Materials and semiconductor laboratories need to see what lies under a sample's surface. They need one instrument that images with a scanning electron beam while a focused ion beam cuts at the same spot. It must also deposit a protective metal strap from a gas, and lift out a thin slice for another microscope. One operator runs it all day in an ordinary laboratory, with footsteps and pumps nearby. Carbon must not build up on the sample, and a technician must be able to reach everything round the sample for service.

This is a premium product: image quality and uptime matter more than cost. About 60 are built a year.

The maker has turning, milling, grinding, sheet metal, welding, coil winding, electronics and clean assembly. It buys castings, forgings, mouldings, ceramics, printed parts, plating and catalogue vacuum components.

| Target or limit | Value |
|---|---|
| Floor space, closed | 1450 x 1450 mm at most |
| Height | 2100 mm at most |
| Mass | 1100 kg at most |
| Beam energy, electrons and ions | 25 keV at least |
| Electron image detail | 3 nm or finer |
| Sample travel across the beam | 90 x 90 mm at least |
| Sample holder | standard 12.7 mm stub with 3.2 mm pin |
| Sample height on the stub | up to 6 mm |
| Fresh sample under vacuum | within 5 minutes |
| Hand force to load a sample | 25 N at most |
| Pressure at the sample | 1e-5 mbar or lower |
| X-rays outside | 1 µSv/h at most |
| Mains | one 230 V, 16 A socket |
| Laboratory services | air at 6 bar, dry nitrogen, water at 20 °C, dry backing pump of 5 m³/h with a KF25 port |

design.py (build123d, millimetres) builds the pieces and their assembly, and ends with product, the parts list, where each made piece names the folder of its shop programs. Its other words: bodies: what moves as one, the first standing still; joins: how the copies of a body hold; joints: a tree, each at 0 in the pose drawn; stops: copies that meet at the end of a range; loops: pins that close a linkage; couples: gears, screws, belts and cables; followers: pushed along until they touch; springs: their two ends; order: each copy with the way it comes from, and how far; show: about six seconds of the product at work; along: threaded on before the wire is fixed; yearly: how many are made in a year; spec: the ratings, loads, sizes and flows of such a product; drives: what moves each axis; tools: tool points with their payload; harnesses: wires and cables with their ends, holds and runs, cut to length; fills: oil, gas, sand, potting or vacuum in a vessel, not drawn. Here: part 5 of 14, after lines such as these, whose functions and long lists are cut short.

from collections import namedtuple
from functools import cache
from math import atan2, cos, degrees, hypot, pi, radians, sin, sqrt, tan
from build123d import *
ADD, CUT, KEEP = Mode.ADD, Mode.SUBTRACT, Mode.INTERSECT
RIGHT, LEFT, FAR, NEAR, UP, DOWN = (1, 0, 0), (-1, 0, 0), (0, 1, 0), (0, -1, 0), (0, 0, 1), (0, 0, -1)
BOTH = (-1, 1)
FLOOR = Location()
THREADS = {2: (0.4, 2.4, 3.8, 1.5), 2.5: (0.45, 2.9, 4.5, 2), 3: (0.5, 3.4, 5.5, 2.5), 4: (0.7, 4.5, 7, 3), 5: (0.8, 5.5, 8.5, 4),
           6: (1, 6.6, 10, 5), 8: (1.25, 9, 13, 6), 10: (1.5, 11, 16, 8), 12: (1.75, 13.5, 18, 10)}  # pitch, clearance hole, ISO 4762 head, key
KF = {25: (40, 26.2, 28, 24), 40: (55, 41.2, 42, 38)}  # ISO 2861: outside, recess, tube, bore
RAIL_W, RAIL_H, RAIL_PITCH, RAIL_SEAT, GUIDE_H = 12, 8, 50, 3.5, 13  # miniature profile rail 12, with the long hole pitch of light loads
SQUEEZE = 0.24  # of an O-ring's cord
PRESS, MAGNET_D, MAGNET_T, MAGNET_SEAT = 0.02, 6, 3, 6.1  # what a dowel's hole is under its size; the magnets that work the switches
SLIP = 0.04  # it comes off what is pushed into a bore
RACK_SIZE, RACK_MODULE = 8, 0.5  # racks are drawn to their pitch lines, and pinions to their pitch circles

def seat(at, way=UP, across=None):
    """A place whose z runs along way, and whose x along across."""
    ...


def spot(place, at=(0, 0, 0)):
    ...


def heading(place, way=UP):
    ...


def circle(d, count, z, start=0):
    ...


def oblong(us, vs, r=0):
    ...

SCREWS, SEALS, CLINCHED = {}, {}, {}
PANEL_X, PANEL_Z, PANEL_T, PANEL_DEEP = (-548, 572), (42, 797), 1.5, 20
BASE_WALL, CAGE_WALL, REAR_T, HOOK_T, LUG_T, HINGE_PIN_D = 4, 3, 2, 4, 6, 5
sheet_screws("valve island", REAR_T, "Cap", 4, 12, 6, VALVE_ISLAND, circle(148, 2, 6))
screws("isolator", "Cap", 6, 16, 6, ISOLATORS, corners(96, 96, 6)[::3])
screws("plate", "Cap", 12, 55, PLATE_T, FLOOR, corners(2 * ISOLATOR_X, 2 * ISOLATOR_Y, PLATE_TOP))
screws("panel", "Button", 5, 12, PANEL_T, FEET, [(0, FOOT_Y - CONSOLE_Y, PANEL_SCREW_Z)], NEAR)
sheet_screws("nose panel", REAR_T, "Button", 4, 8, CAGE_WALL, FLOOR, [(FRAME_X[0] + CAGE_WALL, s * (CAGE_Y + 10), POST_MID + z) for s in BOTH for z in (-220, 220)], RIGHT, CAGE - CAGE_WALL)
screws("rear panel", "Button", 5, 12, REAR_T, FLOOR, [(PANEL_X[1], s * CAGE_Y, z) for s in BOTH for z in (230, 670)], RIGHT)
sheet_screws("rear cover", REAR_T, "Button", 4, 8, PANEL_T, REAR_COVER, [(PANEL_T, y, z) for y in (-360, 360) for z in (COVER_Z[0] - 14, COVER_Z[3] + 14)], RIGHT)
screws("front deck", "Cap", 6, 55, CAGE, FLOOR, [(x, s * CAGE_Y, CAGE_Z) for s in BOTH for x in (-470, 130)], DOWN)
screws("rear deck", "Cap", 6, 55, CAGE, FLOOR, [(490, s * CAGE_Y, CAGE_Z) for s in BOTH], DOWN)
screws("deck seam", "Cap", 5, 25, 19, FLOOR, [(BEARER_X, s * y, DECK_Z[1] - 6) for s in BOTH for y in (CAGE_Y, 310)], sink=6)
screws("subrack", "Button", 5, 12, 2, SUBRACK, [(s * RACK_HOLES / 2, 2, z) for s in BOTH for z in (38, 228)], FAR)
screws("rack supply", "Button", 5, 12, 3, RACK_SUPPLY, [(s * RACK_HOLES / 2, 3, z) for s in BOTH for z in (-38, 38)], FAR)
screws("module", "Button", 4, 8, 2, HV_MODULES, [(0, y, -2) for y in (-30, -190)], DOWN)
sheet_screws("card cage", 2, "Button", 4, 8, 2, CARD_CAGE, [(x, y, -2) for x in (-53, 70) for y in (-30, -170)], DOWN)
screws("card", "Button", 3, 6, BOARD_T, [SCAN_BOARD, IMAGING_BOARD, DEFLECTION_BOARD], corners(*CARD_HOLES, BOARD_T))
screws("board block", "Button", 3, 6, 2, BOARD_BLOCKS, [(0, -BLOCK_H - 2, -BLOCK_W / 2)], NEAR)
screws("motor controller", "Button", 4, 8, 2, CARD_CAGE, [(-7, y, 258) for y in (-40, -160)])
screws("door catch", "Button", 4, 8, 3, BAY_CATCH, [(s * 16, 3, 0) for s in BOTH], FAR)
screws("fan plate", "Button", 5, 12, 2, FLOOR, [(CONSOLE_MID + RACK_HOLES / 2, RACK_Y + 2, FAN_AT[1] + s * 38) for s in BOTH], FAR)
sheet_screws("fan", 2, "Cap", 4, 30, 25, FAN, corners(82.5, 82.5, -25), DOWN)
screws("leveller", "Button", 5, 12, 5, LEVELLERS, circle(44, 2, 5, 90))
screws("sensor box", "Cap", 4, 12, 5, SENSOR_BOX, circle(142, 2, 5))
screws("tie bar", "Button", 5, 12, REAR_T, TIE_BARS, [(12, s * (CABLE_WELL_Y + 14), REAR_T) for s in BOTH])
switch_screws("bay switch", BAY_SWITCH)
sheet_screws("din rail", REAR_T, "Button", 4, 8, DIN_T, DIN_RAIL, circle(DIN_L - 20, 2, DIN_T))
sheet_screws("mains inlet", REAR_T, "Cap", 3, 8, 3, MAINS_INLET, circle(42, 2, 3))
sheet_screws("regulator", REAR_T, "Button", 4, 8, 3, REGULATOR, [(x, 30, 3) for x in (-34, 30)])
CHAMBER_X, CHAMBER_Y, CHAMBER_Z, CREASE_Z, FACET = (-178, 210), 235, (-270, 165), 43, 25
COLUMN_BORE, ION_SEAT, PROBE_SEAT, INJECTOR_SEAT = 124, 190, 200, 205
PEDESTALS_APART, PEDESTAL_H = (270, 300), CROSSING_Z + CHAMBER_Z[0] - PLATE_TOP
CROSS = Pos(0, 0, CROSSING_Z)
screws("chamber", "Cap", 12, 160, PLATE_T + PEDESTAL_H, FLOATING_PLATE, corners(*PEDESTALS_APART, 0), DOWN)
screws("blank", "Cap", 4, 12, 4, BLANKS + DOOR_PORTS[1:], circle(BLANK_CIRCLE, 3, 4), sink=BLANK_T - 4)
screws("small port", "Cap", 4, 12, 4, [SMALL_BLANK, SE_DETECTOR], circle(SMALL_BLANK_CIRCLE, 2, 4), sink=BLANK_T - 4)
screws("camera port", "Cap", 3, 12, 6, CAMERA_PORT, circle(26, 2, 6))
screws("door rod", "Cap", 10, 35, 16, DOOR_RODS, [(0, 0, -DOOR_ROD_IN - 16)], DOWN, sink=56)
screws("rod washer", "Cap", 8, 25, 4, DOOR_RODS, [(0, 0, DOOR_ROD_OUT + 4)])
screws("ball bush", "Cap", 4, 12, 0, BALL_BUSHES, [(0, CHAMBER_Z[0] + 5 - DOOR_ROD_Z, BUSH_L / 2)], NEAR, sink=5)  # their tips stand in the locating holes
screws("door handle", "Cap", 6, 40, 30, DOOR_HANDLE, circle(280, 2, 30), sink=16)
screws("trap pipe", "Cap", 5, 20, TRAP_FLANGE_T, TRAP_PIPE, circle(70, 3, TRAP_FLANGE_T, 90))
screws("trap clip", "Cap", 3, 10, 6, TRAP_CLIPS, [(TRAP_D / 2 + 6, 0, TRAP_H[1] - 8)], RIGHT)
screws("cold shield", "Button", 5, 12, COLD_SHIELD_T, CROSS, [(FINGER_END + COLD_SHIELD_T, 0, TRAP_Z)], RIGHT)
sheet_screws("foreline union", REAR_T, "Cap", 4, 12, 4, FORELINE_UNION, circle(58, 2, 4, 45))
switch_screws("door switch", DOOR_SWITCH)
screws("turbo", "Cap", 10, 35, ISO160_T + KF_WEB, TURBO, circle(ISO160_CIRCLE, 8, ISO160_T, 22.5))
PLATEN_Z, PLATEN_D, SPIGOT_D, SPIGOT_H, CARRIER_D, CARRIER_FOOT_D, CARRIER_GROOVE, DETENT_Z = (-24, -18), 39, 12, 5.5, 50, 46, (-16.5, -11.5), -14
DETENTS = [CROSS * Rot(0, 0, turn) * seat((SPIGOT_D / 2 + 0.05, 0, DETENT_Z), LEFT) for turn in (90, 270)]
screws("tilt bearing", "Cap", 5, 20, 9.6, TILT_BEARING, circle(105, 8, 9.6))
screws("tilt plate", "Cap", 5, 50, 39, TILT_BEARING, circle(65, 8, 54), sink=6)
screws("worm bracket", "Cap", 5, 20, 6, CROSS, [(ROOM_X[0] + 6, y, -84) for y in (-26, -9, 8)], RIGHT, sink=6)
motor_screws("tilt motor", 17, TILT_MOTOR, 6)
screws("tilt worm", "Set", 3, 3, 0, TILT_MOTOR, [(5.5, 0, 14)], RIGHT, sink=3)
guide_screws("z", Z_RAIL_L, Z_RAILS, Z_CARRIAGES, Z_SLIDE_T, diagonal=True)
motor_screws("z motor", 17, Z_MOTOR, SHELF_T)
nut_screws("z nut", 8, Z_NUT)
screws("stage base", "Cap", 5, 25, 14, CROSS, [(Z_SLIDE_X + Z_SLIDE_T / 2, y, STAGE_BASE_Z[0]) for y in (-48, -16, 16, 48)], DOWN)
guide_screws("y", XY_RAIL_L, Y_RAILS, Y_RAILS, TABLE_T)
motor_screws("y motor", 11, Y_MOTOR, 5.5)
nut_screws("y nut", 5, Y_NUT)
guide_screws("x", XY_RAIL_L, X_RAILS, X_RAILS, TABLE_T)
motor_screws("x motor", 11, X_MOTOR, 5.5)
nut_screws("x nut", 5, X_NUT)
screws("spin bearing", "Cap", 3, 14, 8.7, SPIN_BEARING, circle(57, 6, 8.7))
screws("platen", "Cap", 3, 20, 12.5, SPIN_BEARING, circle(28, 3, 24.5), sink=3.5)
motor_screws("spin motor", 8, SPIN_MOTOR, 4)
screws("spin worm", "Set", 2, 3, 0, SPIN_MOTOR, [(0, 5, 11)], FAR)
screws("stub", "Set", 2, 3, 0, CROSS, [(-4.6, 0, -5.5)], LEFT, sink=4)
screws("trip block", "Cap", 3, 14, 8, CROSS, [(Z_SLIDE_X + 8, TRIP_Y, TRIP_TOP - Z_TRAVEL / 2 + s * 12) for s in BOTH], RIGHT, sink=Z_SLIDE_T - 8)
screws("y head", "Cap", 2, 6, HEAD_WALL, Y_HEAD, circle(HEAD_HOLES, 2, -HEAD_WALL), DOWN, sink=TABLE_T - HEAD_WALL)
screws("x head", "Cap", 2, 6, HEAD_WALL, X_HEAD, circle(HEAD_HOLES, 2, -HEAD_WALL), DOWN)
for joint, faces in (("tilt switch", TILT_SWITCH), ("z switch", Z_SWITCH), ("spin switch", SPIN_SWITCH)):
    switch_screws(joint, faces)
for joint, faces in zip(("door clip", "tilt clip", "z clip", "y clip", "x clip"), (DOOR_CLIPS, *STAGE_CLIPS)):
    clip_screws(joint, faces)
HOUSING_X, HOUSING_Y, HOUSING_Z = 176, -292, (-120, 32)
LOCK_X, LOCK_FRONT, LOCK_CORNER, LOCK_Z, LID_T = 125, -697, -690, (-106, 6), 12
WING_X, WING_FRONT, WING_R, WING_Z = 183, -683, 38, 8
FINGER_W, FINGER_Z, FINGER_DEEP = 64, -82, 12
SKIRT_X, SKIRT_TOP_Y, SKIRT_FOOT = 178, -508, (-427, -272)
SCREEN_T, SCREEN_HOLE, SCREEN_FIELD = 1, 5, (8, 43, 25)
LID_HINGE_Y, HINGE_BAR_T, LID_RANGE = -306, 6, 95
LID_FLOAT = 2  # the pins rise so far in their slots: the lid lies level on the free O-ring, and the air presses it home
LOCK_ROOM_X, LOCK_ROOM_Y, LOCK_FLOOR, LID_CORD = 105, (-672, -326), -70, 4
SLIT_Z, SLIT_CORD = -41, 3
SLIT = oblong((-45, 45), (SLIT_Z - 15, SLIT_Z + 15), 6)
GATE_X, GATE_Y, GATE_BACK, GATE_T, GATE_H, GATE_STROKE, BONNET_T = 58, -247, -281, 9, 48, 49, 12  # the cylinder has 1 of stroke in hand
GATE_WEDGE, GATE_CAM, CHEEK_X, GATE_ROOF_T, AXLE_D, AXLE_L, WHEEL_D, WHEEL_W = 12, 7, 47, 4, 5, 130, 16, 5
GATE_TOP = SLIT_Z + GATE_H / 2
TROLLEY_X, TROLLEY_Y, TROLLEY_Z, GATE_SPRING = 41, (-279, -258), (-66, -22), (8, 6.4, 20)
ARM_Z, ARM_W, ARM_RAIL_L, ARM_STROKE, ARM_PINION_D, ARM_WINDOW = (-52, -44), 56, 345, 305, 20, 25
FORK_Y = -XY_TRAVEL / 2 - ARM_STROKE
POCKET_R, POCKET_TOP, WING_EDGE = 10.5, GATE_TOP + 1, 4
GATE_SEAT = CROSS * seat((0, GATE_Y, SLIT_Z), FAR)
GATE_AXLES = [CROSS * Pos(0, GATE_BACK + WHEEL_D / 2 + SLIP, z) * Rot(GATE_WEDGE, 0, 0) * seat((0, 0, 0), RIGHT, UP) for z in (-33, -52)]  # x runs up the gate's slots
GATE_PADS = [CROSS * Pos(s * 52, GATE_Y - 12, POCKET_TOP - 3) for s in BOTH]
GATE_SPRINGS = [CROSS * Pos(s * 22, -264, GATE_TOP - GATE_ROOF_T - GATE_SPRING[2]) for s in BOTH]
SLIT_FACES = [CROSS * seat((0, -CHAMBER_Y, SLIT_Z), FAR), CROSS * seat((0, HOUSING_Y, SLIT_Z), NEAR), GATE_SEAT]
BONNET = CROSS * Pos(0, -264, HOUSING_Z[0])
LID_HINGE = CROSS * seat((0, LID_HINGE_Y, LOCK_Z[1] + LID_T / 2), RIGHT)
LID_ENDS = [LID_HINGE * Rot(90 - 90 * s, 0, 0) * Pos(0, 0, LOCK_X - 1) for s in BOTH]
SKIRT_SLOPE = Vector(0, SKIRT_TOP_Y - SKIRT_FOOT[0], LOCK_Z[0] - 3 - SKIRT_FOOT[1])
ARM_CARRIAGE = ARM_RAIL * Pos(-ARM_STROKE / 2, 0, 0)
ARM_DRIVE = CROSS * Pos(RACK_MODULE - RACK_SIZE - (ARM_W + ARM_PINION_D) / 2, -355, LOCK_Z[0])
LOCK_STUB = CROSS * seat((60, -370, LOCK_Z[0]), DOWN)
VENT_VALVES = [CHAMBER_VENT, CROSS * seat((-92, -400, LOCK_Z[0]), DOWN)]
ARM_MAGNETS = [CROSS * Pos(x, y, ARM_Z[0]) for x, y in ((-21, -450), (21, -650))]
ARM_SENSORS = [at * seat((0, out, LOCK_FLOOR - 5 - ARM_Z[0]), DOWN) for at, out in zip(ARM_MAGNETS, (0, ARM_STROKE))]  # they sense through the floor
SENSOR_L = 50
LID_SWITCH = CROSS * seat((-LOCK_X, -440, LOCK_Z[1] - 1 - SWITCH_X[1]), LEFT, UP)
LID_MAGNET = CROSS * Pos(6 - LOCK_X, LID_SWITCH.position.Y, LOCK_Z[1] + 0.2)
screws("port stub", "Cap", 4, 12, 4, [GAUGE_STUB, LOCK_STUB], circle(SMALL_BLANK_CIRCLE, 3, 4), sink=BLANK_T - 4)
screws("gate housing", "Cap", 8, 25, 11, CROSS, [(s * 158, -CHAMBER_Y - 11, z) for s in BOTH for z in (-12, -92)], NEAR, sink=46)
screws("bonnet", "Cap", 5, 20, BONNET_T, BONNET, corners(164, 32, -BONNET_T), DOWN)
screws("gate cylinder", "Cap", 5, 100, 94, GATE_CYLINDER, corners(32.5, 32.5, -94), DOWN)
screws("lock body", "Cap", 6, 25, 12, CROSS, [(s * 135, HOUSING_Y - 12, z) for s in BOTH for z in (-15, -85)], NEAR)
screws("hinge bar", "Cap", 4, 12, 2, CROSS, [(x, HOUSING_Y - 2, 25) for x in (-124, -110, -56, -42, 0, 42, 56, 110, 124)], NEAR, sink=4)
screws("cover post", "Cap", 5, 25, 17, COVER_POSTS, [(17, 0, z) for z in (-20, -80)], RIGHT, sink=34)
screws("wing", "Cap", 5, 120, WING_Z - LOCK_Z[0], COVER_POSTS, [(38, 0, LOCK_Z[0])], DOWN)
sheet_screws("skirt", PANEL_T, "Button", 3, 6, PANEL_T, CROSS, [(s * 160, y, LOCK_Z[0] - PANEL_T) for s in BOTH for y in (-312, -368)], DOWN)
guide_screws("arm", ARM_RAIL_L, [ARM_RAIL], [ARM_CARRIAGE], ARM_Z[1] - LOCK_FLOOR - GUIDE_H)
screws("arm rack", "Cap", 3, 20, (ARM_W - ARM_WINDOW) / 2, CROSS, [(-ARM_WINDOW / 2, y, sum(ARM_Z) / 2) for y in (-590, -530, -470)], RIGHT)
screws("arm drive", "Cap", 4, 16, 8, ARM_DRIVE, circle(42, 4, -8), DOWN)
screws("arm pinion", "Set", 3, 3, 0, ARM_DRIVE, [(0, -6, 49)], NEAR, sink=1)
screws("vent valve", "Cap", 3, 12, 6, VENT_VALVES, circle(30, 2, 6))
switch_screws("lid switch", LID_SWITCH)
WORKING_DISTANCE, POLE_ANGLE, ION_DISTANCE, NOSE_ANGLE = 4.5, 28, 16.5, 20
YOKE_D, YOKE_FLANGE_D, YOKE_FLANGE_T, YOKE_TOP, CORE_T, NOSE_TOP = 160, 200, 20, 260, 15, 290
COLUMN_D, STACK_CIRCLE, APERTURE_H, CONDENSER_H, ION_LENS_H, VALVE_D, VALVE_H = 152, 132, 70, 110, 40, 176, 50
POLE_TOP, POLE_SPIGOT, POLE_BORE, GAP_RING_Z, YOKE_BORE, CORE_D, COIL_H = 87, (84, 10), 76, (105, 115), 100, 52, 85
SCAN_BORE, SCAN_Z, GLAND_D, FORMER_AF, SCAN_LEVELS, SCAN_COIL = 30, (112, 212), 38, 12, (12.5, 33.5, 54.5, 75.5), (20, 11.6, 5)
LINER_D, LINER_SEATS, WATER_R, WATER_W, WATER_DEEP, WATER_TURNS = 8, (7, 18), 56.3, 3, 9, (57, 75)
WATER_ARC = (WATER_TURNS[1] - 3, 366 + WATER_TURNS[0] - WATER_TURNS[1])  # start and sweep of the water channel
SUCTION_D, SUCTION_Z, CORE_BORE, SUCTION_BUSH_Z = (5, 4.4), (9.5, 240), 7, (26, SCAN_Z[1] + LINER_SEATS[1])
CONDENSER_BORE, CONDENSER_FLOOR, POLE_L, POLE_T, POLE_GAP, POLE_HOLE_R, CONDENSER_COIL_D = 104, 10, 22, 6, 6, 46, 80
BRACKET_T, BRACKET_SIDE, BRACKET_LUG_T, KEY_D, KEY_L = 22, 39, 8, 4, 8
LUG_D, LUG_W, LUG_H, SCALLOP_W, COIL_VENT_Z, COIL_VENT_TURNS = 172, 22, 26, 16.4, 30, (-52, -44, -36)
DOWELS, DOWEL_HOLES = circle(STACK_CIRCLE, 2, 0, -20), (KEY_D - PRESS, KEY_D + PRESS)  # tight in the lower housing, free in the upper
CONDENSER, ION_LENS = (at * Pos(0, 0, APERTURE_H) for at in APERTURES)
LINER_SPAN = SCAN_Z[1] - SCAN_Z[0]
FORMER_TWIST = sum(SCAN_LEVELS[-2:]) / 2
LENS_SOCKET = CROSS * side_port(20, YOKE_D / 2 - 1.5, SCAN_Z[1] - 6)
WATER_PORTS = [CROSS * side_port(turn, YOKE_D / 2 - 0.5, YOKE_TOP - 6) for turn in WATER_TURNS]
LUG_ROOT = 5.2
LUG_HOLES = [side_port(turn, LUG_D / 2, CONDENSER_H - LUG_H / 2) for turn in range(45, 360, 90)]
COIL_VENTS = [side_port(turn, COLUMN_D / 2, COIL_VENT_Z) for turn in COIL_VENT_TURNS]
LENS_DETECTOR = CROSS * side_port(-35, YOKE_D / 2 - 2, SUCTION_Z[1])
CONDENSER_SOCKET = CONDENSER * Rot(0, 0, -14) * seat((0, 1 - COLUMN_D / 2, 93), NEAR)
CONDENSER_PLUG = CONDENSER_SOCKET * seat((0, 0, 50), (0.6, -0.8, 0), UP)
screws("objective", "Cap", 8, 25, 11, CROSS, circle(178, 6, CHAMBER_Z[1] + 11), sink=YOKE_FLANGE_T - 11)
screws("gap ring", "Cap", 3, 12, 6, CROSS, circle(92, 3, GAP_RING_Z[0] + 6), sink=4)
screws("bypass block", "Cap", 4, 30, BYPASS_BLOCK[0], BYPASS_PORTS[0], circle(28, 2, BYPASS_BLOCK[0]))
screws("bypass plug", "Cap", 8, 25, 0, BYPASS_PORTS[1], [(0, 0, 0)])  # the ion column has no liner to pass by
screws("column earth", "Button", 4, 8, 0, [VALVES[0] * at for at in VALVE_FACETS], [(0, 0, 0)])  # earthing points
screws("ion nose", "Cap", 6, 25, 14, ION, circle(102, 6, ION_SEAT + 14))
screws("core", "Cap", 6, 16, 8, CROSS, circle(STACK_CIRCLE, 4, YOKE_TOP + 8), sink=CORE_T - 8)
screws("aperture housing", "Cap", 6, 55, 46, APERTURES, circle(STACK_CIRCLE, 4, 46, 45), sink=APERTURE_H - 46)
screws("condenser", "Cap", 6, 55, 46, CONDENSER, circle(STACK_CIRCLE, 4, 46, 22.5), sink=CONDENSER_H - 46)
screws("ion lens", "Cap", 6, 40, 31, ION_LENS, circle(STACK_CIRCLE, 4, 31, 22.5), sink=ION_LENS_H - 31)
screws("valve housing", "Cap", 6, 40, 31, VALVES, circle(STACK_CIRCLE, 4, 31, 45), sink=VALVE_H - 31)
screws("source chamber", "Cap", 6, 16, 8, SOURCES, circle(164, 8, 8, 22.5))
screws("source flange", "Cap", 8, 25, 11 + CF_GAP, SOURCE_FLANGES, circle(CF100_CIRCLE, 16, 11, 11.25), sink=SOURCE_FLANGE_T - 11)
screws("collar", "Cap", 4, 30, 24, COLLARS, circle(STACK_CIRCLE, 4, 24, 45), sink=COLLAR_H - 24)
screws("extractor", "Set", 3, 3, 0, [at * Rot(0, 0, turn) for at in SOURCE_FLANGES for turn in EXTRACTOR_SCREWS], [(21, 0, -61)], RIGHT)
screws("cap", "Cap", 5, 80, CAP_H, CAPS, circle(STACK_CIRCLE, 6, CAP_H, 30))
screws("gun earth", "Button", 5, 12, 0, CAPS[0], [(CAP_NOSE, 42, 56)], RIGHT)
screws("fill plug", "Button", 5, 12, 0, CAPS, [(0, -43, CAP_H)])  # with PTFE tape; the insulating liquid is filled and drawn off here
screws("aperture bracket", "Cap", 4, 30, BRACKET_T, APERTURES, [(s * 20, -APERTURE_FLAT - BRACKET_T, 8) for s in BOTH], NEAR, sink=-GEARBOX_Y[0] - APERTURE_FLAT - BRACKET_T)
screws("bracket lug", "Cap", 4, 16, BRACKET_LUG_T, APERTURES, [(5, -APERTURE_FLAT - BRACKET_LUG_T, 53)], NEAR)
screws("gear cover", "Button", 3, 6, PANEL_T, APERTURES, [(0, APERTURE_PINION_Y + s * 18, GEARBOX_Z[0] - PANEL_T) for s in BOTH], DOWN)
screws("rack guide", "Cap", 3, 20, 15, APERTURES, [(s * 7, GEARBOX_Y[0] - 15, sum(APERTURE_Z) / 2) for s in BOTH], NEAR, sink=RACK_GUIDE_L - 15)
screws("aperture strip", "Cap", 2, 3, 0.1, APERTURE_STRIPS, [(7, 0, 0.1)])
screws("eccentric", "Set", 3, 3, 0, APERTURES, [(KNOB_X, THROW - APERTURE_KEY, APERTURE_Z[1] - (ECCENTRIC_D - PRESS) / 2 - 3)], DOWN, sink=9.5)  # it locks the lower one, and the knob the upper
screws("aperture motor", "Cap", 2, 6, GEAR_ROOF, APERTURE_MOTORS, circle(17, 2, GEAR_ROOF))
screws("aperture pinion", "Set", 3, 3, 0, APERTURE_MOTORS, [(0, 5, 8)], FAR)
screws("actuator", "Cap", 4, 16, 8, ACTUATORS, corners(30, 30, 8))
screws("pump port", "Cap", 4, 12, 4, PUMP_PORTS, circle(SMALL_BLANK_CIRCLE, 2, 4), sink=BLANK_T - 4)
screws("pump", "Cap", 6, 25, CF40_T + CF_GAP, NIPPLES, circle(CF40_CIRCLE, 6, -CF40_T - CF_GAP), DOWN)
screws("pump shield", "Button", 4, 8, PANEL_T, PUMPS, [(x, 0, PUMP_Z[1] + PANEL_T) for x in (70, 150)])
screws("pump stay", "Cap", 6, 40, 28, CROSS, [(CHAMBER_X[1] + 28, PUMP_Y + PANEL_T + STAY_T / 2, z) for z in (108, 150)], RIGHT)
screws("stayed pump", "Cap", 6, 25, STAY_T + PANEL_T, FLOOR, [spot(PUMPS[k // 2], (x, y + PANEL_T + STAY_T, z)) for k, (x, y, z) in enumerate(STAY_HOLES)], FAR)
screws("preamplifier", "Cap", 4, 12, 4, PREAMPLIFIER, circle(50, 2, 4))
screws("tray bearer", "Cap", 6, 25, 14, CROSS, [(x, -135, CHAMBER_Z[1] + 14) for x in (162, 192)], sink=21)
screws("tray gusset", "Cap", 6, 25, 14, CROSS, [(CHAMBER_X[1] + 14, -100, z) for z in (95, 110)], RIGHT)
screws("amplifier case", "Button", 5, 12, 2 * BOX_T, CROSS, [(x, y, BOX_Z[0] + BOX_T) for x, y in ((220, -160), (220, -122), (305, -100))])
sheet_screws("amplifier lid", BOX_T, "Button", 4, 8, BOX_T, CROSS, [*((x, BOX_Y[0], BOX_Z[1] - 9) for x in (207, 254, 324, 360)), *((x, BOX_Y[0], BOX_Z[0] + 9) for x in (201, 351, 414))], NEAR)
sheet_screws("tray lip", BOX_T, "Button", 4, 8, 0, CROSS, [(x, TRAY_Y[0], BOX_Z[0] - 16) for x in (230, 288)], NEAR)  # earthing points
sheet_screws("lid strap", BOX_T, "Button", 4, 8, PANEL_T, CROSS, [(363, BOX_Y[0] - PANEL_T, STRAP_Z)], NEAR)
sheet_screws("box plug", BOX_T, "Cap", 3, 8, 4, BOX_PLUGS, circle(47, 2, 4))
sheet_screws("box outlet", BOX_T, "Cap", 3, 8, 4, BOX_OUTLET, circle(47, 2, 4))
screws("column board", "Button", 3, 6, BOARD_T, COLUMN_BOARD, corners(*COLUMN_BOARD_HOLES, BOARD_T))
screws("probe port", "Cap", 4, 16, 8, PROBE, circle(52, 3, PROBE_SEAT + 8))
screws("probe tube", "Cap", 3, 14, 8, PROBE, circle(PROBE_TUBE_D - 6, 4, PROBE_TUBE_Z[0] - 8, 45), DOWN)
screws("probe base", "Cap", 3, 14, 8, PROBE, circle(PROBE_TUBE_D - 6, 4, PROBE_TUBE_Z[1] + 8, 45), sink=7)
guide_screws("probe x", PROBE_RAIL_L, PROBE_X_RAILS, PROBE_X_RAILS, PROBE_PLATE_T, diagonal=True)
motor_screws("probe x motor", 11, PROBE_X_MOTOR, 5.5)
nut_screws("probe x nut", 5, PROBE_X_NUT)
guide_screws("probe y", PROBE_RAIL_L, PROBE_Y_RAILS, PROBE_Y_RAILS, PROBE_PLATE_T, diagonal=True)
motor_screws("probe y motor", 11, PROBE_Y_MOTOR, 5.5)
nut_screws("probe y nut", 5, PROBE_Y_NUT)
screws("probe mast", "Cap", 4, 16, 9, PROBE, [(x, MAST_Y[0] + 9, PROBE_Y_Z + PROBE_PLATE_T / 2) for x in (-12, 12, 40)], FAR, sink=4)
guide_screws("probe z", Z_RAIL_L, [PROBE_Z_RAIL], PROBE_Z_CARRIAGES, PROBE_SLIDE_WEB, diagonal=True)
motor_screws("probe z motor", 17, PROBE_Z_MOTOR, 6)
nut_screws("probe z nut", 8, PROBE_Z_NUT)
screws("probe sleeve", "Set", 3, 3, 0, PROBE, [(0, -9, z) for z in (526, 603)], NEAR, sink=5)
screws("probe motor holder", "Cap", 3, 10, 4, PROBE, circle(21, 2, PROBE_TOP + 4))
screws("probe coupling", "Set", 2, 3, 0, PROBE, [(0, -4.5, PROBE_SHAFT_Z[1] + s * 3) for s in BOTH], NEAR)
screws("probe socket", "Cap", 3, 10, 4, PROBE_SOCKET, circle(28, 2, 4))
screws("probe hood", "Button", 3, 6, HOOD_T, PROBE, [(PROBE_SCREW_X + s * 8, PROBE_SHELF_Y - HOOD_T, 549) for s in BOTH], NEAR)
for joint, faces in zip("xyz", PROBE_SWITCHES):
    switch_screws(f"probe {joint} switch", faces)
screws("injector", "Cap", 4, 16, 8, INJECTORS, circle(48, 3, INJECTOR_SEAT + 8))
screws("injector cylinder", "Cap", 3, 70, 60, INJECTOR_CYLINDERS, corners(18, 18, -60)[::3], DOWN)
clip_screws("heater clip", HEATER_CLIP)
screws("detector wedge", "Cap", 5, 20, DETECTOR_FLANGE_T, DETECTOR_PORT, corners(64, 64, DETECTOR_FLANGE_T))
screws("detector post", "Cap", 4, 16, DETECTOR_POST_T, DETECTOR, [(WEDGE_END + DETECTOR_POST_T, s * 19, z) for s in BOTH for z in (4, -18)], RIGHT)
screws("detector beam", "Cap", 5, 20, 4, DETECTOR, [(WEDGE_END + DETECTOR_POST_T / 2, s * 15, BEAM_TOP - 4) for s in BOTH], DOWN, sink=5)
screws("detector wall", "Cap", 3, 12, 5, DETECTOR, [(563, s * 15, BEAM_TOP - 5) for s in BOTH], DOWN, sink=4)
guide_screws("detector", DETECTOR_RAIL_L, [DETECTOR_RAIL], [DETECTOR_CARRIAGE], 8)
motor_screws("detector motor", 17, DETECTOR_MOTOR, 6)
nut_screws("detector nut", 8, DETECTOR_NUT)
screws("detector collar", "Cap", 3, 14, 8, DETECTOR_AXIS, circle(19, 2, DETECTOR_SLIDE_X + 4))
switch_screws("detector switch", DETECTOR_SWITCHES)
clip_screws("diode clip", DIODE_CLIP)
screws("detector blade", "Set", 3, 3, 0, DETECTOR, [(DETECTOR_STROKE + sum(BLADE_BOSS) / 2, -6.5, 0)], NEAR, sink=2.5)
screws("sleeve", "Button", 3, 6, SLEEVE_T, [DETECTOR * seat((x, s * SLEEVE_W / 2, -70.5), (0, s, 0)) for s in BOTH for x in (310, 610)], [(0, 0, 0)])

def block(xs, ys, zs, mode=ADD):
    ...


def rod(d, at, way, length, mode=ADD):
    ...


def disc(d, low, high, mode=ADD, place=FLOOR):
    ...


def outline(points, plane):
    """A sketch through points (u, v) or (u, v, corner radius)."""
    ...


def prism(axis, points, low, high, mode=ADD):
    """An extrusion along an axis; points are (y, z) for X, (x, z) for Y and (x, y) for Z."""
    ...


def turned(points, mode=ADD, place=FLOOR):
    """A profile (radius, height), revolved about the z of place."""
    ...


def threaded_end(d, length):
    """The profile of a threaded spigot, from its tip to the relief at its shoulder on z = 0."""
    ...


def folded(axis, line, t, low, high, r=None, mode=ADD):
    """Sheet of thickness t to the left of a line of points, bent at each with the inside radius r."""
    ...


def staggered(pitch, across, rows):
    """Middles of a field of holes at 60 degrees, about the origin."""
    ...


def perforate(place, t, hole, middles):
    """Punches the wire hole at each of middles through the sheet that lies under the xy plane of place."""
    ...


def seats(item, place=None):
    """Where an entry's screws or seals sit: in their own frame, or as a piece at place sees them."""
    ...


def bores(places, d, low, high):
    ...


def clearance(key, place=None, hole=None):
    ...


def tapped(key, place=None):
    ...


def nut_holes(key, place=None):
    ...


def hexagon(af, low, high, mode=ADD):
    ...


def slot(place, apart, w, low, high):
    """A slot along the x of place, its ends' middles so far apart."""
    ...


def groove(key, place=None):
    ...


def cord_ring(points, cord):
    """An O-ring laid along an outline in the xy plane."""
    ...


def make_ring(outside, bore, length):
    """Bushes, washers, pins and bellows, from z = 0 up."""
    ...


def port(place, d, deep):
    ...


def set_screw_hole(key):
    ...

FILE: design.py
def make_sample_carrier():
    low, roof, (foot, rim), r = PLATEN_Z[1], PLATEN_Z[1] + SPIGOT_H + 1, CARRIER_GROOVE, SPIGOT_D / 2
    with BuildPart() as carrier:
        turned([(r + 0.8, low), (CARRIER_FOOT_D / 2, low), (CARRIER_FOOT_D / 2, foot), (18, foot), (18, rim), (CARRIER_D / 2, rim), (CARRIER_D / 2, -8), (8, -8), (8, -3),
                (1.625, -3), (1.625, roof), (r, roof), (r, low + 1.4)])
        set_screw_hole("stub")
        bores([CROSS.inverse() * at for at in DETENTS], 3, -13, 1)  # M3
    return carrier.part


def make_ball_plunger():
    with BuildPart() as plunger:
        disc(3, -7, 0)
        with Locations((0, 0, -0.35)):
            Sphere(0.75)
        block((-2, 2), (-0.2, 0.2), (-7, -6.5), CUT)
    return plunger.part


def make_sample_stub():
    with BuildPart() as stub:
        turned([(0, -11), (1.6, -11), (1.6, -3), (6.35, -3), (6.35, -2), (5.5, -1.5), (6.35, -1), (6.35, 0), (0, 0)])  # 12.7 pin stub
    return stub.part


def make_pedestal():
    with BuildPart() as pedestal:
        turned([(6.75, 0), (27, 0), (28, 1), (28, PEDESTAL_H - 1), (27, PEDESTAL_H), (6.75, PEDESTAL_H)])
    return pedestal.part


# ---- Load lock
def seal_line(w, h, r, out=0):
    return oblong((-w / 2 - out, w / 2 + out), (-h / 2 - out, h / 2 + out), r + out)


def cord_groove(line, cord, place):
    """The groove for an O-ring that lies along a rounded oblong (w, h, r) on the xy plane of place."""
    outer, inner = (outline(seal_line(*line, s * 0.65 * cord), Plane(place)) for s in (1, -1))
    extrude(outer - inner, amount=(1 - SQUEEZE) * cord, dir=heading(place, DOWN), mode=CUT)


SLIT_LINE, BONNET_LINE, LID_LINE = (104, 40, 11), (147, 44, 15), (2 * LOCK_ROOM_X + 12, LOCK_ROOM_Y[1] - LOCK_ROOM_Y[0] + 12, 21)
LID_FACE = Pos(0, sum(LOCK_ROOM_Y) / 2, LOCK_Z[1])


@cache
def make_cord_seal(line, cord):
    with BuildPart() as seal:
        cord_ring(seal_line(*line), cord)
    return seal.part


def gate_pocket():
    return oblong((-GATE_X - POCKET_R, GATE_X + POCKET_R), (GATE_BACK, GATE_Y), POCKET_R)


def make_gate_housing():
    local = CROSS.inverse()
    with BuildPart() as housing:
        block((-HOUSING_X, HOUSING_X), (HOUSING_Y, -CHAMBER_Y), HOUSING_Z)
        chamfer(housing.edges().group_by(Axis.Z)[-1], 1)
        prism("Z", gate_pocket(), HOUSING_Z[0], POCKET_TOP, CUT)
        prism("Y", SLIT, HOUSING_Y, -CHAMBER_Y, CUT)
        for place in SLIT_FACES[:2]:
            cord_groove(SLIT_LINE, SLIT_CORD, local * place)
        clearance("gate housing")
        for key in ("bonnet", "lock body", "hinge bar"):
            tapped(key, CROSS)
    return housing.part


def make_gate():
    """It rides 1.5 off its seat until its pads meet the pocket's roof. The trolley goes on, and its axles roll up the slots and press the gate straight onto the seat."""
    low, back = GATE_TOP - GATE_H, TROLLEY_Y[0]
    with BuildPart() as gate:
        block((0.5 - GATE_X, GATE_X - 0.5), (back, GATE_Y), (low, GATE_TOP))
        prism("Y", oblong((-CHEEK_X, CHEEK_X), (low - 10, GATE_TOP - GATE_ROOF_T), 4.5), back, GATE_Y - GATE_T, CUT)
        cord_groove(SLIT_LINE, SLIT_CORD, CROSS.inverse() * GATE_SEAT)
        for at in GATE_AXLES:
            slot(CROSS.inverse() * at * Pos((1 - GATE_CAM) / 2, 0), GATE_CAM + 1, AXLE_D + 0.1, -GATE_X, GATE_X)
        bores([CROSS.inverse() * at for at in GATE_PADS], CORE_BORE, 0, 3)
    return gate.part


def make_gate_trolley():
    with BuildPart() as trolley:
        block((-TROLLEY_X, TROLLEY_X), TROLLEY_Y, TROLLEY_Z)
        bores([CROSS.inverse() * at for at in GATE_AXLES], AXLE_D + 0.1, -TROLLEY_X, TROLLEY_X)
        bores([CROSS.inverse() * at for at in GATE_SPRINGS], GATE_SPRING[0] + 1, 0, GATE_SPRING[2])
        for d, deep in ((8, 14), (6.75, 17)):
            rod(d, (0, BONNET.position.Y, TROLLEY_Z[0]), UP, deep, CUT)  # M8
    return trolley.part


def make_gate_spring():
    return make_ring(*GATE_SPRING)


def make_gate_stem():
    with BuildPart() as stem:
        turned([*((r, -z) for r, z in threaded_end(8, 12)), (6, 0), (6, 10), *((r, 10 + z) for r, z in threaded_end(8, 12)[::-1])])
    return stem.part


def make_gate_bonnet():
    with BuildPart() as bonnet:
        prism("Z", oblong((-90, 90), (-27.5, 27.5), 4), -BONNET_T, 0)
        disc(12.1, -BONNET_T, 0, CUT)
        cord_groove(BONNET_LINE, SLIT_CORD, FLOOR)
        groove("gate rod", BONNET)
        clearance("bonnet")
        tapped("gate cylinder", BONNET)
    return bonnet.part


def bowed_plan(half, back, low, high):
    """The lock's outline from above: straight sides and a bowed front."""
    with BuildSketch(Plane.XY.offset(low), mode=Mode.PRIVATE) as plan:
        with BuildLine():
            Polyline((half, LOCK_CORNER), (half, back), (-half, back), (-half, LOCK_CORNER))
            ThreePointArc((-half, LOCK_CORNER), (0, LOCK_FRONT), (half, LOCK_CORNER))
        make_face()
    extrude(plan.sketch, amount=high - low, dir=UP)


def make_lock_body():
    r, floor = FINGER_W / 2, LOCK_FRONT + FINGER_DEEP
    with BuildPart() as body:
        bowed_plan(LOCK_X, HOUSING_Y, *LOCK_Z)
        block((-145, 145), (HOUSING_Y - 12, HOUSING_Y), (-98, -2))  # ears
        prism("Z", oblong((-LOCK_ROOM_X, LOCK_ROOM_X), LOCK_ROOM_Y, 15), LOCK_FLOOR, LOCK_Z[1], CUT)
        prism("Y", SLIT, LOCK_ROOM_Y[1], HOUSING_Y, CUT)
        with BuildSketch(Plane.XZ.offset(-floor)):
            SlotCenterToCenter(-2 * (FINGER_Z + r), FINGER_W, rotation=90)
        extrude(amount=FINGER_DEEP, mode=CUT)  # finger recess
        cord_groove(LID_LINE, LID_CORD, LID_FACE)
        port(LOCK_STUB, KF[25][3], 40)
        disc(9, 0, 40, CUT, CROSS.inverse() * ARM_DRIVE)
        port(VENT_VALVES[1], 7, 40)
        for d, deep in ((8, 0), (6.75, 2)):
            bores([CROSS.inverse() * at for at in ARM_SENSORS], d, -deep, SENSOR_L)  # M8
        clearance("lock body")
        for key in ("port stub", "arm drive", "vent valve"):
            groove(key, CROSS)
        for key in ("port stub", "arm drive", "vent valve", "arm rail", "cover post", "lid switch"):
            tapped(key, CROSS)
    return body.part

def make_lock_lid():
    hinge = CROSS.inverse() * LID_HINGE
    with BuildPart() as lid:
        bowed_plan(LOCK_X - 1, LID_HINGE_Y, LOCK_Z[1], LOCK_Z[1] + LID_T)
        fillet(lid.edges().filter_by(GeomType.CIRCLE).sort_by(Axis.Z)[-1], WING_EDGE)
        disc(LID_T, 1 - LOCK_X, LOCK_X - 1, ADD, hinge)
        bores([CROSS.inverse() * at for at in LID_ENDS], HINGE_PIN_D - PRESS, -12, 0)
        disc(MAGNET_SEAT, -1, MAGNET_T, CUT, CROSS.inverse() * LID_MAGNET)
    return lid.part


def make_hinge_bar():
    with BuildPart() as bar:
        block((-LOCK_X - 10, LOCK_X + 10), (HOUSING_Y - HINGE_BAR_T, HOUSING_Y), (LOCK_Z[1] + 0.5, HOUSING_Z[1]))
        for s in BOTH:
            prism("X", [(HOUSING_Y, LOCK_Z[1] + 0.5), (HOUSING_Y, 20), (LID_HINGE_Y - 7, 20, 4), (LID_HINGE_Y - 7, LOCK_Z[1] + 0.5)], *sorted((s * LOCK_X, s * (LOCK_X + 10))))
        slot(CROSS.inverse() * LID_HINGE * Pos(0, LID_FLOAT / 2) * Rot(0, 0, 90), LID_FLOAT, HINGE_PIN_D + 0.1, -LOCK_X - 10, LOCK_X + 10)
        clearance("hinge bar")
    return bar.part


def make_right_wing():
    with BuildPart() as wing:
        prism("Z", [(LOCK_X + 0.5, LOCK_CORNER), (WING_X, WING_FRONT, WING_R), (WING_X, HOUSING_Y - 1), (LOCK_X + 0.5, HOUSING_Y - 1)], WING_Z, LOCK_Z[1] + LID_T)
        fillet([e for e in wing.edges().group_by(Axis.Z)[-1] if e.center().X > LOCK_X + 1 and e.center().Y < HOUSING_Y - 2], WING_EDGE)
        prism("Z", oblong((LOCK_X - 10, LOCK_X + 12), (LID_HINGE_Y - 10, HOUSING_Y + 10), 3.5), 0, 20, CUT)
        tapped("wing", CROSS)
    return wing.part


def make_left_wing():
    with BuildPart() as wing:
        mirror(make_right_wing(), Plane.YZ)
    return wing.part


@cache
def make_right_lock_cover():
    t, x0, joint = PANEL_T, LOCK_X + 0.5, WING_FRONT + WING_R
    lean = atan2(WING_FRONT - LOCK_CORNER, WING_X - x0)
    corner = Pos(WING_X - WING_R, WING_FRONT + WING_R * tan(pi / 4 - lean / 2), -50)
    with BuildPart() as cover:
        folded("Y", [(x0, LOCK_Z[0]), (WING_X, LOCK_Z[0]), (WING_X, LOCK_Z[1])], t, joint, HOUSING_Y - 1)
        folded("Z", [(x0, LOCK_CORNER), (WING_X, WING_FRONT), (WING_X, joint + 1)], t, LOCK_Z[0] + 2 * t, LOCK_Z[1], WING_R - t)
        prism("Z", [(x0, LOCK_CORNER), (WING_X - 2 * t, WING_FRONT, WING_R - t), (WING_X - 2 * t, joint + 1), (x0, joint + 1)], LOCK_Z[0], LOCK_Z[0] + t)
        vents = [(u + 6, v) for u, v in staggered(5, 10, 22)]
        bores([corner * Rot(0, 0, degrees(lean + max(u, 0) / WING_R)) * seat((min(u, 0), -WING_R, v), NEAR) for u, v in vents], 3, -3, 1)
        clearance("wing", CROSS)
        nut_holes("skirt")
        slot(Pos(x0, LID_SWITCH.position.Y, LOCK_Z[0]), 8, 10, 0, t)  # way for the lid switch's lead
    return cover.part


def make_left_lock_cover():
    with BuildPart() as cover:
        mirror(make_right_lock_cover(), Plane.YZ)
    return cover.part


def make_cover_post():
    with BuildPart() as post:
        block((0, 50), (-8, 8), (LOCK_Z[0] + PANEL_T, WING_Z))
        clearance("cover post")
        clearance("wing")
    return post.part


def make_right_skirt():
    top = LOCK_Z[0] - 2 * PANEL_T
    with BuildPart() as skirt:
        prism("X", [(-CHAMBER_Y - 3, top), (SKIRT_TOP_Y, top), SKIRT_FOOT, (-CHAMBER_Y - 3, SKIRT_FOOT[1])], SKIRT_X - PANEL_T, SKIRT_X)
        folded("Y", [(SKIRT_X, top - 5), (SKIRT_X, LOCK_Z[0]), (148, LOCK_Z[0])], PANEL_T, -490, -300)
        bores(seats(SCREWS["wing"], CROSS), 10, 0, 5)
        clearance("skirt")
    return skirt.part


def make_left_skirt():
    with BuildPart() as skirt:
        mirror(make_right_skirt(), Plane.YZ)
    return skirt.part


def make_skirt_screen():
    with BuildPart() as screen:
        block((PANEL_T - SKIRT_X, SKIRT_X - PANEL_T), (-SKIRT_SLOPE.length / 2, SKIRT_SLOPE.length / 2), (-SCREEN_T, 0))
        perforate(FLOOR, SCREEN_T, Wire.make_circle(SCREEN_HOLE / 2), staggered(*SCREEN_FIELD))
    return screen.part


def make_transfer_arm():
    """The carrier's foot drops through the keyhole, and the carrier is pushed forward until its rim sits in the fork."""
    half, tail, keyhole = ARM_W / 2, ARM_CARRIAGE.position.Y - 14, FORK_Y - 36
    with BuildPart() as arm:
        block((-half, half), (tail, FORK_Y + 12), ARM_Z)
        block((-15, 15), (tail, tail + 28), (LOCK_FLOOR + GUIDE_H, ARM_Z[0]))
        block((-half, half), (keyhole - 26, FORK_Y + 12), (ARM_Z[0], sum(ARM_Z) / 2), CUT)
        block((-20.5, 20.5), (keyhole, FORK_Y + 12), ARM_Z, CUT)  # fork
        disc(CARRIER_FOOT_D + 1, *ARM_Z, CUT, Pos(0, keyhole, 0))
        rod(CARRIER_D + 0.5, (0, FORK_Y, ARM_Z[1]), DOWN, 1, CUT)
        prism("Z", oblong((-ARM_WINDOW / 2, ARM_WINDOW / 2), (tail + 45, keyhole - 36), 8), *ARM_Z, CUT)
        bores([CROSS.inverse() * at for at in ARM_MAGNETS], MAGNET_SEAT, 0, MAGNET_T)
        clearance("arm carriage", CROSS)
        clearance("arm rack")
    return arm.part


def make_arm_sensor():
    depth = LOCK_FLOOR - 5 - LOCK_Z[0]
    with BuildPart() as sensor:
        disc(8, 2, SENSOR_L)
        hexagon(13, depth, depth + 4)  # lock nut
    return sensor.part


def make_gate_switch():
    with BuildPart() as switch:
        block((-11, 11), (-2.6, 2.6), (0, 5.5))
    return switch.part


def make_arm_rack():
    with BuildPart() as rack:
        block((RACK_MODULE + SLIP - RACK_SIZE - ARM_W / 2, -ARM_W / 2), (FORK_Y - ARM_STROKE - 6, FORK_Y + 8), ARM_Z)
        bores(SCREWS["arm rack"].seats, 3, -21, 0)  # M3 in its back
    return rack.part


def make_arm_pinion():
    with BuildPart() as pinion:
        turned([(3, 44), (7, 44), (7, 54), (ARM_PINION_D / 2, 54), (ARM_PINION_D / 2, 62), (3, 62)])
        set_screw_hole("arm pinion")
    return pinion.part


def make_arm_drive():
    with BuildPart() as drive:
        turned([(0, -50), (15, -50), (15, -8), (26, -8), (26, 0), (0, 0)])
        prism("Z", oblong((-21, 21), (-21, 21), 4), -90, -50)
        disc(6.06, -80, 0, CUT)
        clearance("arm drive")
    return drive.part


# ---- Electron column
def stack_face(key, place):
    """The groove and tapped holes that take the next housing."""
    groove(key, place)
    tapped(key, place)


def dowel_holes(z, tight=True):
    """In the top face of a housing, or, if not tight, in its underside."""
    deep = KEY_L / 2 + 1.5
    bores([Pos(x, y, z) for x, y, _ in DOWELS], *((DOWEL_HOLES[0], -deep, 0) if tight else (DOWEL_HOLES[1], 0, deep)))


def wall_port(place, face, d, pitch, threaded, deep):
    """A spot face with a tapped hole."""
    disc(face, 0, 3, CUT, place)
    disc(d, -threaded, 0, CUT, place)
    disc(d - pitch, -deep, 0, CUT, place)


def pole_r(z):
    """The radius of the objective's cone."""
    return 2.4 + (z - WORKING_DISTANCE) * tan(radians(POLE_ANGLE))


def make_pole_tip():
    r, top = POLE_SPIGOT[0] / 2 + 0.03, POLE_TOP + POLE_SPIGOT[1] - 0.5
    with BuildPart() as tip:
        turned([(1.5, WORKING_DISTANCE), (pole_r(WORKING_DISTANCE), WORKING_DISTANCE), (pole_r(POLE_TOP), POLE_TOP), (r, POLE_TOP), (r, top - 1), (r - 0.5, top), (POLE_BORE / 2, top),
                (POLE_BORE / 2, POLE_TOP), (8, 22), (8, 21), (CORE_BORE / 2, 21), (CORE_BORE / 2, SUCTION_Z[0] - 1), (1.5, SUCTION_Z[0] - 1)])
    return tip.part


def make_objective_yoke():
    top, spigot, seat_r, seat_top = CHAMBER_Z[1], (COLUMN_BORE - SLIP) / 2, POLE_SPIGOT[0] / 2, POLE_TOP + POLE_SPIGOT[1]
    with BuildPart() as yoke:
        turned([(seat_r, POLE_TOP), (pole_r(POLE_TOP), POLE_TOP), (60, POLE_TOP + (60 - pole_r(POLE_TOP)) / tan(radians(POLE_ANGLE))), (60, top - 10), (spigot, top - 8), (spigot, top),
                (YOKE_FLANGE_D / 2, top), (YOKE_FLANGE_D / 2, top + YOKE_FLANGE_T), (YOKE_D / 2, top + YOKE_FLANGE_T), (YOKE_D / 2, YOKE_TOP), (YOKE_BORE / 2, YOKE_TOP),
                (YOKE_BORE / 2, GAP_RING_Z[0]), (POLE_BORE / 2, GAP_RING_Z[0]), (POLE_BORE / 2, seat_top), (seat_r, seat_top)])
        with BuildSketch(Plane.XY.offset(YOKE_TOP)):
            with BuildLine(mode=Mode.PRIVATE):
                way = CenterArc((0, 0), WATER_R, *WATER_ARC)
            SlotArc(way, WATER_W)
        extrude(amount=-WATER_DEEP, mode=CUT)  # water channel
        clearance("objective")
        for key in ("core", "gap ring"):
            tapped(key)
        for key in ("inner water", "outer water"):
            groove(key)
        for place, face in ((LENS_DETECTOR, 35), (LENS_SOCKET, 25)):
            wall_port(CROSS.inverse() * place, face, 20, 1, 14, 32)  # M20 x 1
        for place in WATER_PORTS:
            wall_port(CROSS.inverse() * place, 11, 5, 0.8, 6, YOKE_D / 2 - WATER_R - 1)  # M5
    return yoke.part


def make_gap_ring():  # it is not magnetic, and keeps the coil out of the vacuum
    with BuildPart() as ring:
        turned(oblong((CORE_D / 2, (YOKE_BORE - SLIP) / 2), GAP_RING_Z))
        clearance("gap ring")
        groove("gap ring")
        groove("core")
    return ring.part


def make_objective_core():
    top, r, spigot, (floor, step), side = YOKE_TOP + CORE_T, (CORE_D - SLIP) / 2, (YOKE_BORE - SLIP) / 2, SCAN_Z, CROSS.inverse() * LENS_DETECTOR
    with BuildPart() as core:
        turned([(CORE_BORE / 2, 26), (5.5, 26), (r, 78), (r, YOKE_TOP - 5), (spigot - 1, YOKE_TOP - 5), (spigot, YOKE_TOP - 4), (spigot, YOKE_TOP), (YOKE_D / 2, YOKE_TOP), (YOKE_D / 2, top),
                (GLAND_D / 2, top), (GLAND_D / 2, step), (SCAN_BORE / 2, step), (SCAN_BORE / 2, floor - LINER_SEATS[0]), (CORE_BORE / 2, floor - LINER_SEATS[0])])
        clearance("core")
        stack_face("aperture housing", CROSS)
        dowel_holes(top)
        disc(14, -53, -40, CUT, side)
        disc(8.1, -70, -53, CUT, side)
        groove("lens detector", CROSS)
        port(LENS_SOCKET, 9, YOKE_D / 2 - 5)
    return core.part


def make_objective_coil():
    return make_ring(YOKE_BORE - 0.2, CORE_D + 0.4, COIL_H)


def make_liner_tube():
    return make_ring(LINER_D, LINER_D - 2, LINER_SPAN + sum(LINER_SEATS) - 0.5)


def make_suction_tube():
    """It stands in two insulating bushes at 1 kV, from the in-lens detector's contact, and draws the secondary electrons up to it."""
    with BuildPart() as tube:
        turned(oblong([d / 2 for d in SUCTION_D], SUCTION_Z))
        rod(1.5, (0, 0, sum(SUCTION_Z) / 3), RIGHT, 3, CUT)  # vent
    return tube.part


def make_liner_foot():
    with BuildPart() as foot:
        turned(oblong((LINER_D / 2 + 0.05, (SCAN_BORE - SLIP) / 2), (-LINER_SEATS[0], 0)))
        groove("liner foot")
        groove("foot face")
    return foot.part


def make_liner_gland():
    low, top, r = SCAN_Z[1], YOKE_TOP + CORE_T, LINER_D / 2 + 0.05
    with BuildPart() as gland:
        turned([(r, low), ((GLAND_D - SLIP) / 2, low), ((GLAND_D - SLIP) / 2, top), (12, top), (12, low + 21), (CORE_BORE / 2, low + 21), (CORE_BORE / 2, low + LINER_SEATS[1]), (r, low + LINER_SEATS[1])])
        groove("liner head", CROSS)
        groove("gland")
        port(LENS_DETECTOR, 9, YOKE_D / 2 - 5)
    return gland.part


def make_scan_former():  # the coils' tails are soldered to the leads on its neck
    r, flange = SCAN_BORE / 2 - 0.05, LINER_SPAN - 14
    with BuildPart() as former:
        disc(2 * r, 0, 2)
        block((-FORMER_AF / 2, FORMER_AF / 2), (-FORMER_AF / 2, FORMER_AF / 2), (2, FORMER_TWIST))
        prism("Z", circle(FORMER_AF * sqrt(2), 4, 0), FORMER_TWIST, flange)
        disc(2 * r, flange, flange + 2)
        disc(14, flange + 2, LINER_SPAN)
        disc(LINER_D + 0.1, 0, LINER_SPAN, CUT)
        rod(3.5, (11.5, 0, flange), UP, 2, CUT)  # for the tails
    return former.part


def make_scan_coil():
    length, wide, thick = SCAN_COIL
    with BuildPart() as coil:
        with BuildSketch():
            SlotOverall(length, wide, rotation=90)
            SlotOverall(length - 8, wide - 8, rotation=90, mode=CUT)
        extrude(amount=thick)
    return coil.part


def make_lens_socket():
    with BuildPart() as socket:
        turned([(0, -10), (10, -10), (10, 0), (12, 0), (12, 22), (9, 26), (9, 42), (0, 42)])
    return socket.part


def make_water_fitting():
    with BuildPart() as fitting:
        turned([(1.3, -4), (2.5, -4), (2.5, 0), (5, 0), (5, 18), (3, 18), (3, 4), (1.3, 4)])
    return fitting.part


def scallops(key):
    """Outlines that lay a housing's screws open to the outside."""
    shape = oblong((STACK_CIRCLE / 2 - 5.5, LUG_D / 2 + SCALLOP_W), (-SCALLOP_W / 2, SCALLOP_W / 2), SCALLOP_W / 2 - 0.1)
    return [[(*spot(Rot(0, 0, degrees(atan2(at.position.Y, at.position.X))), (u, v, 0))[:2], r) for u, v, r in shape] for at in SCREWS[key].seats]


def open_screws(key, top):
    bores(SCREWS[key].seats, THREADS[SCREWS[key].d][1], -SCREWS[key].grip, 0)
    for points in scallops(key):
        prism("Z", points, SCREWS[key].grip, top, CUT)


def make_condenser_housing():
    r, stop = LINER_D / 2 + 0.05, CONDENSER_FLOOR - LINER_SEATS[0]
    with BuildPart() as housing:
        turned([(3, 0), (COLUMN_D / 2, 0), (COLUMN_D / 2, CONDENSER_H), (CONDENSER_BORE / 2, CONDENSER_H), (CONDENSER_BORE / 2, CONDENSER_FLOOR), (r, CONDENSER_FLOOR), (r, stop), (3, stop)])
        with BuildSketch(Plane.XY.offset(CONDENSER_H)) as lugs:
            for turn in (45, -45):
                Rectangle(LUG_D + 2, LUG_W, rotation=turn)
            Circle(LUG_D / 2, mode=KEEP)
            Circle(COLUMN_D / 2)
            fillet([v for v in lugs.vertices() if abs(v.Y) > 1 and hypot(v.X, v.Y) < COLUMN_D / 2 + 1], LUG_ROOT)
            Circle(CONDENSER_BORE / 2, mode=CUT)
        extrude(amount=-LUG_H)
        bores(LUG_HOLES, 6, -9, 0)  # M6, for the handles by which the column is lifted
        bores(LUG_HOLES, 5, -12, 0)
        bores(COIL_VENTS, 3.4, (CONDENSER_BORE - COLUMN_D) / 2 - 1, 0)
        open_screws("condenser", CONDENSER_H)
        tapped("valve housing", CONDENSER)
        dowel_holes(CONDENSER_H)
        dowel_holes(0, tight=False)
        groove("liner foot", CONDENSER)
        wall_port(CONDENSER.inverse() * CONDENSER_SOCKET, 18, 10, 1, 12, 26)  # M10 x 1
    return housing.part


def make_condenser_pole():
    r, rim = LINER_D / 2 + 0.05, (CONDENSER_BORE - SLIP) / 2
    with BuildPart() as pole:
        turned([(r, 0), (rim, 0), (rim, POLE_T), (16, POLE_T), (16, POLE_L - 8), (8, POLE_L), (r, POLE_L)])
        rod(8.5, (POLE_HOLE_R, 0, 0), UP, POLE_T, CUT)  # for the leads
    return pole.part


def make_pole_spacer():
    return make_ring(16, LINER_D + 0.1, POLE_GAP)


def make_condenser_coil():
    return make_ring(CONDENSER_COIL_D, 32.2, 2 * (POLE_L - POLE_T) + POLE_GAP)

def make_lens_detector():
    with BuildPart() as detector:
        turned([(0, -70), (4, -70), (4, -53), (6.5, -53), (6.5, -12), (10, -12), (10, 0), (17, 0), (17, 72), (0, 72)])
        disc(1, SUCTION_D[0] / 2 + 2 - YOKE_D / 2, -70)  # spring contact
        prism("Z", oblong((-19, 19), (-19, 26), 3), 70, 102)
        rod(16, (0, 26, 86), FAR, 20)
    return detector.part


def make_condenser_socket():
    with BuildPart() as socket:
        turned([(0, -10), (5, -10), (5, 0), (8.5, 0), (8.5, 8), (6, 8), (6, 38), (10, 38), (10, 60, 2), (0, 60)])
        turned([(0, 0), (5.5, 0), (5.5, 20), (7.5, 20), (7.5, 42), (5, 42), (5, 55), (0, 55)], ADD, CONDENSER_SOCKET.inverse() * CONDENSER_PLUG)
    return socket.part


def make_heater_jacket():
    r = COLUMN_D / 2
    with BuildPart() as jacket:
        turned(oblong((r, r + 3), (20, 108)))
        for zs in ((25, 88), (93, 108)):
            block((9, r + 3), (-r - 3, r + 3), zs, CUT)  # leaves its two straps
    return jacket.part


# ---- Ion column
def nose_r(z, under=0):
    """The radius of the nose's cone, or of a cone that lies so far under it."""
    return 4 - under + (z - ION_DISTANCE) * tan(radians(NOSE_ANGLE))


def nose_z(r, under=0):
    return ION_DISTANCE + (r + under - 4) / tan(radians(NOSE_ANGLE))
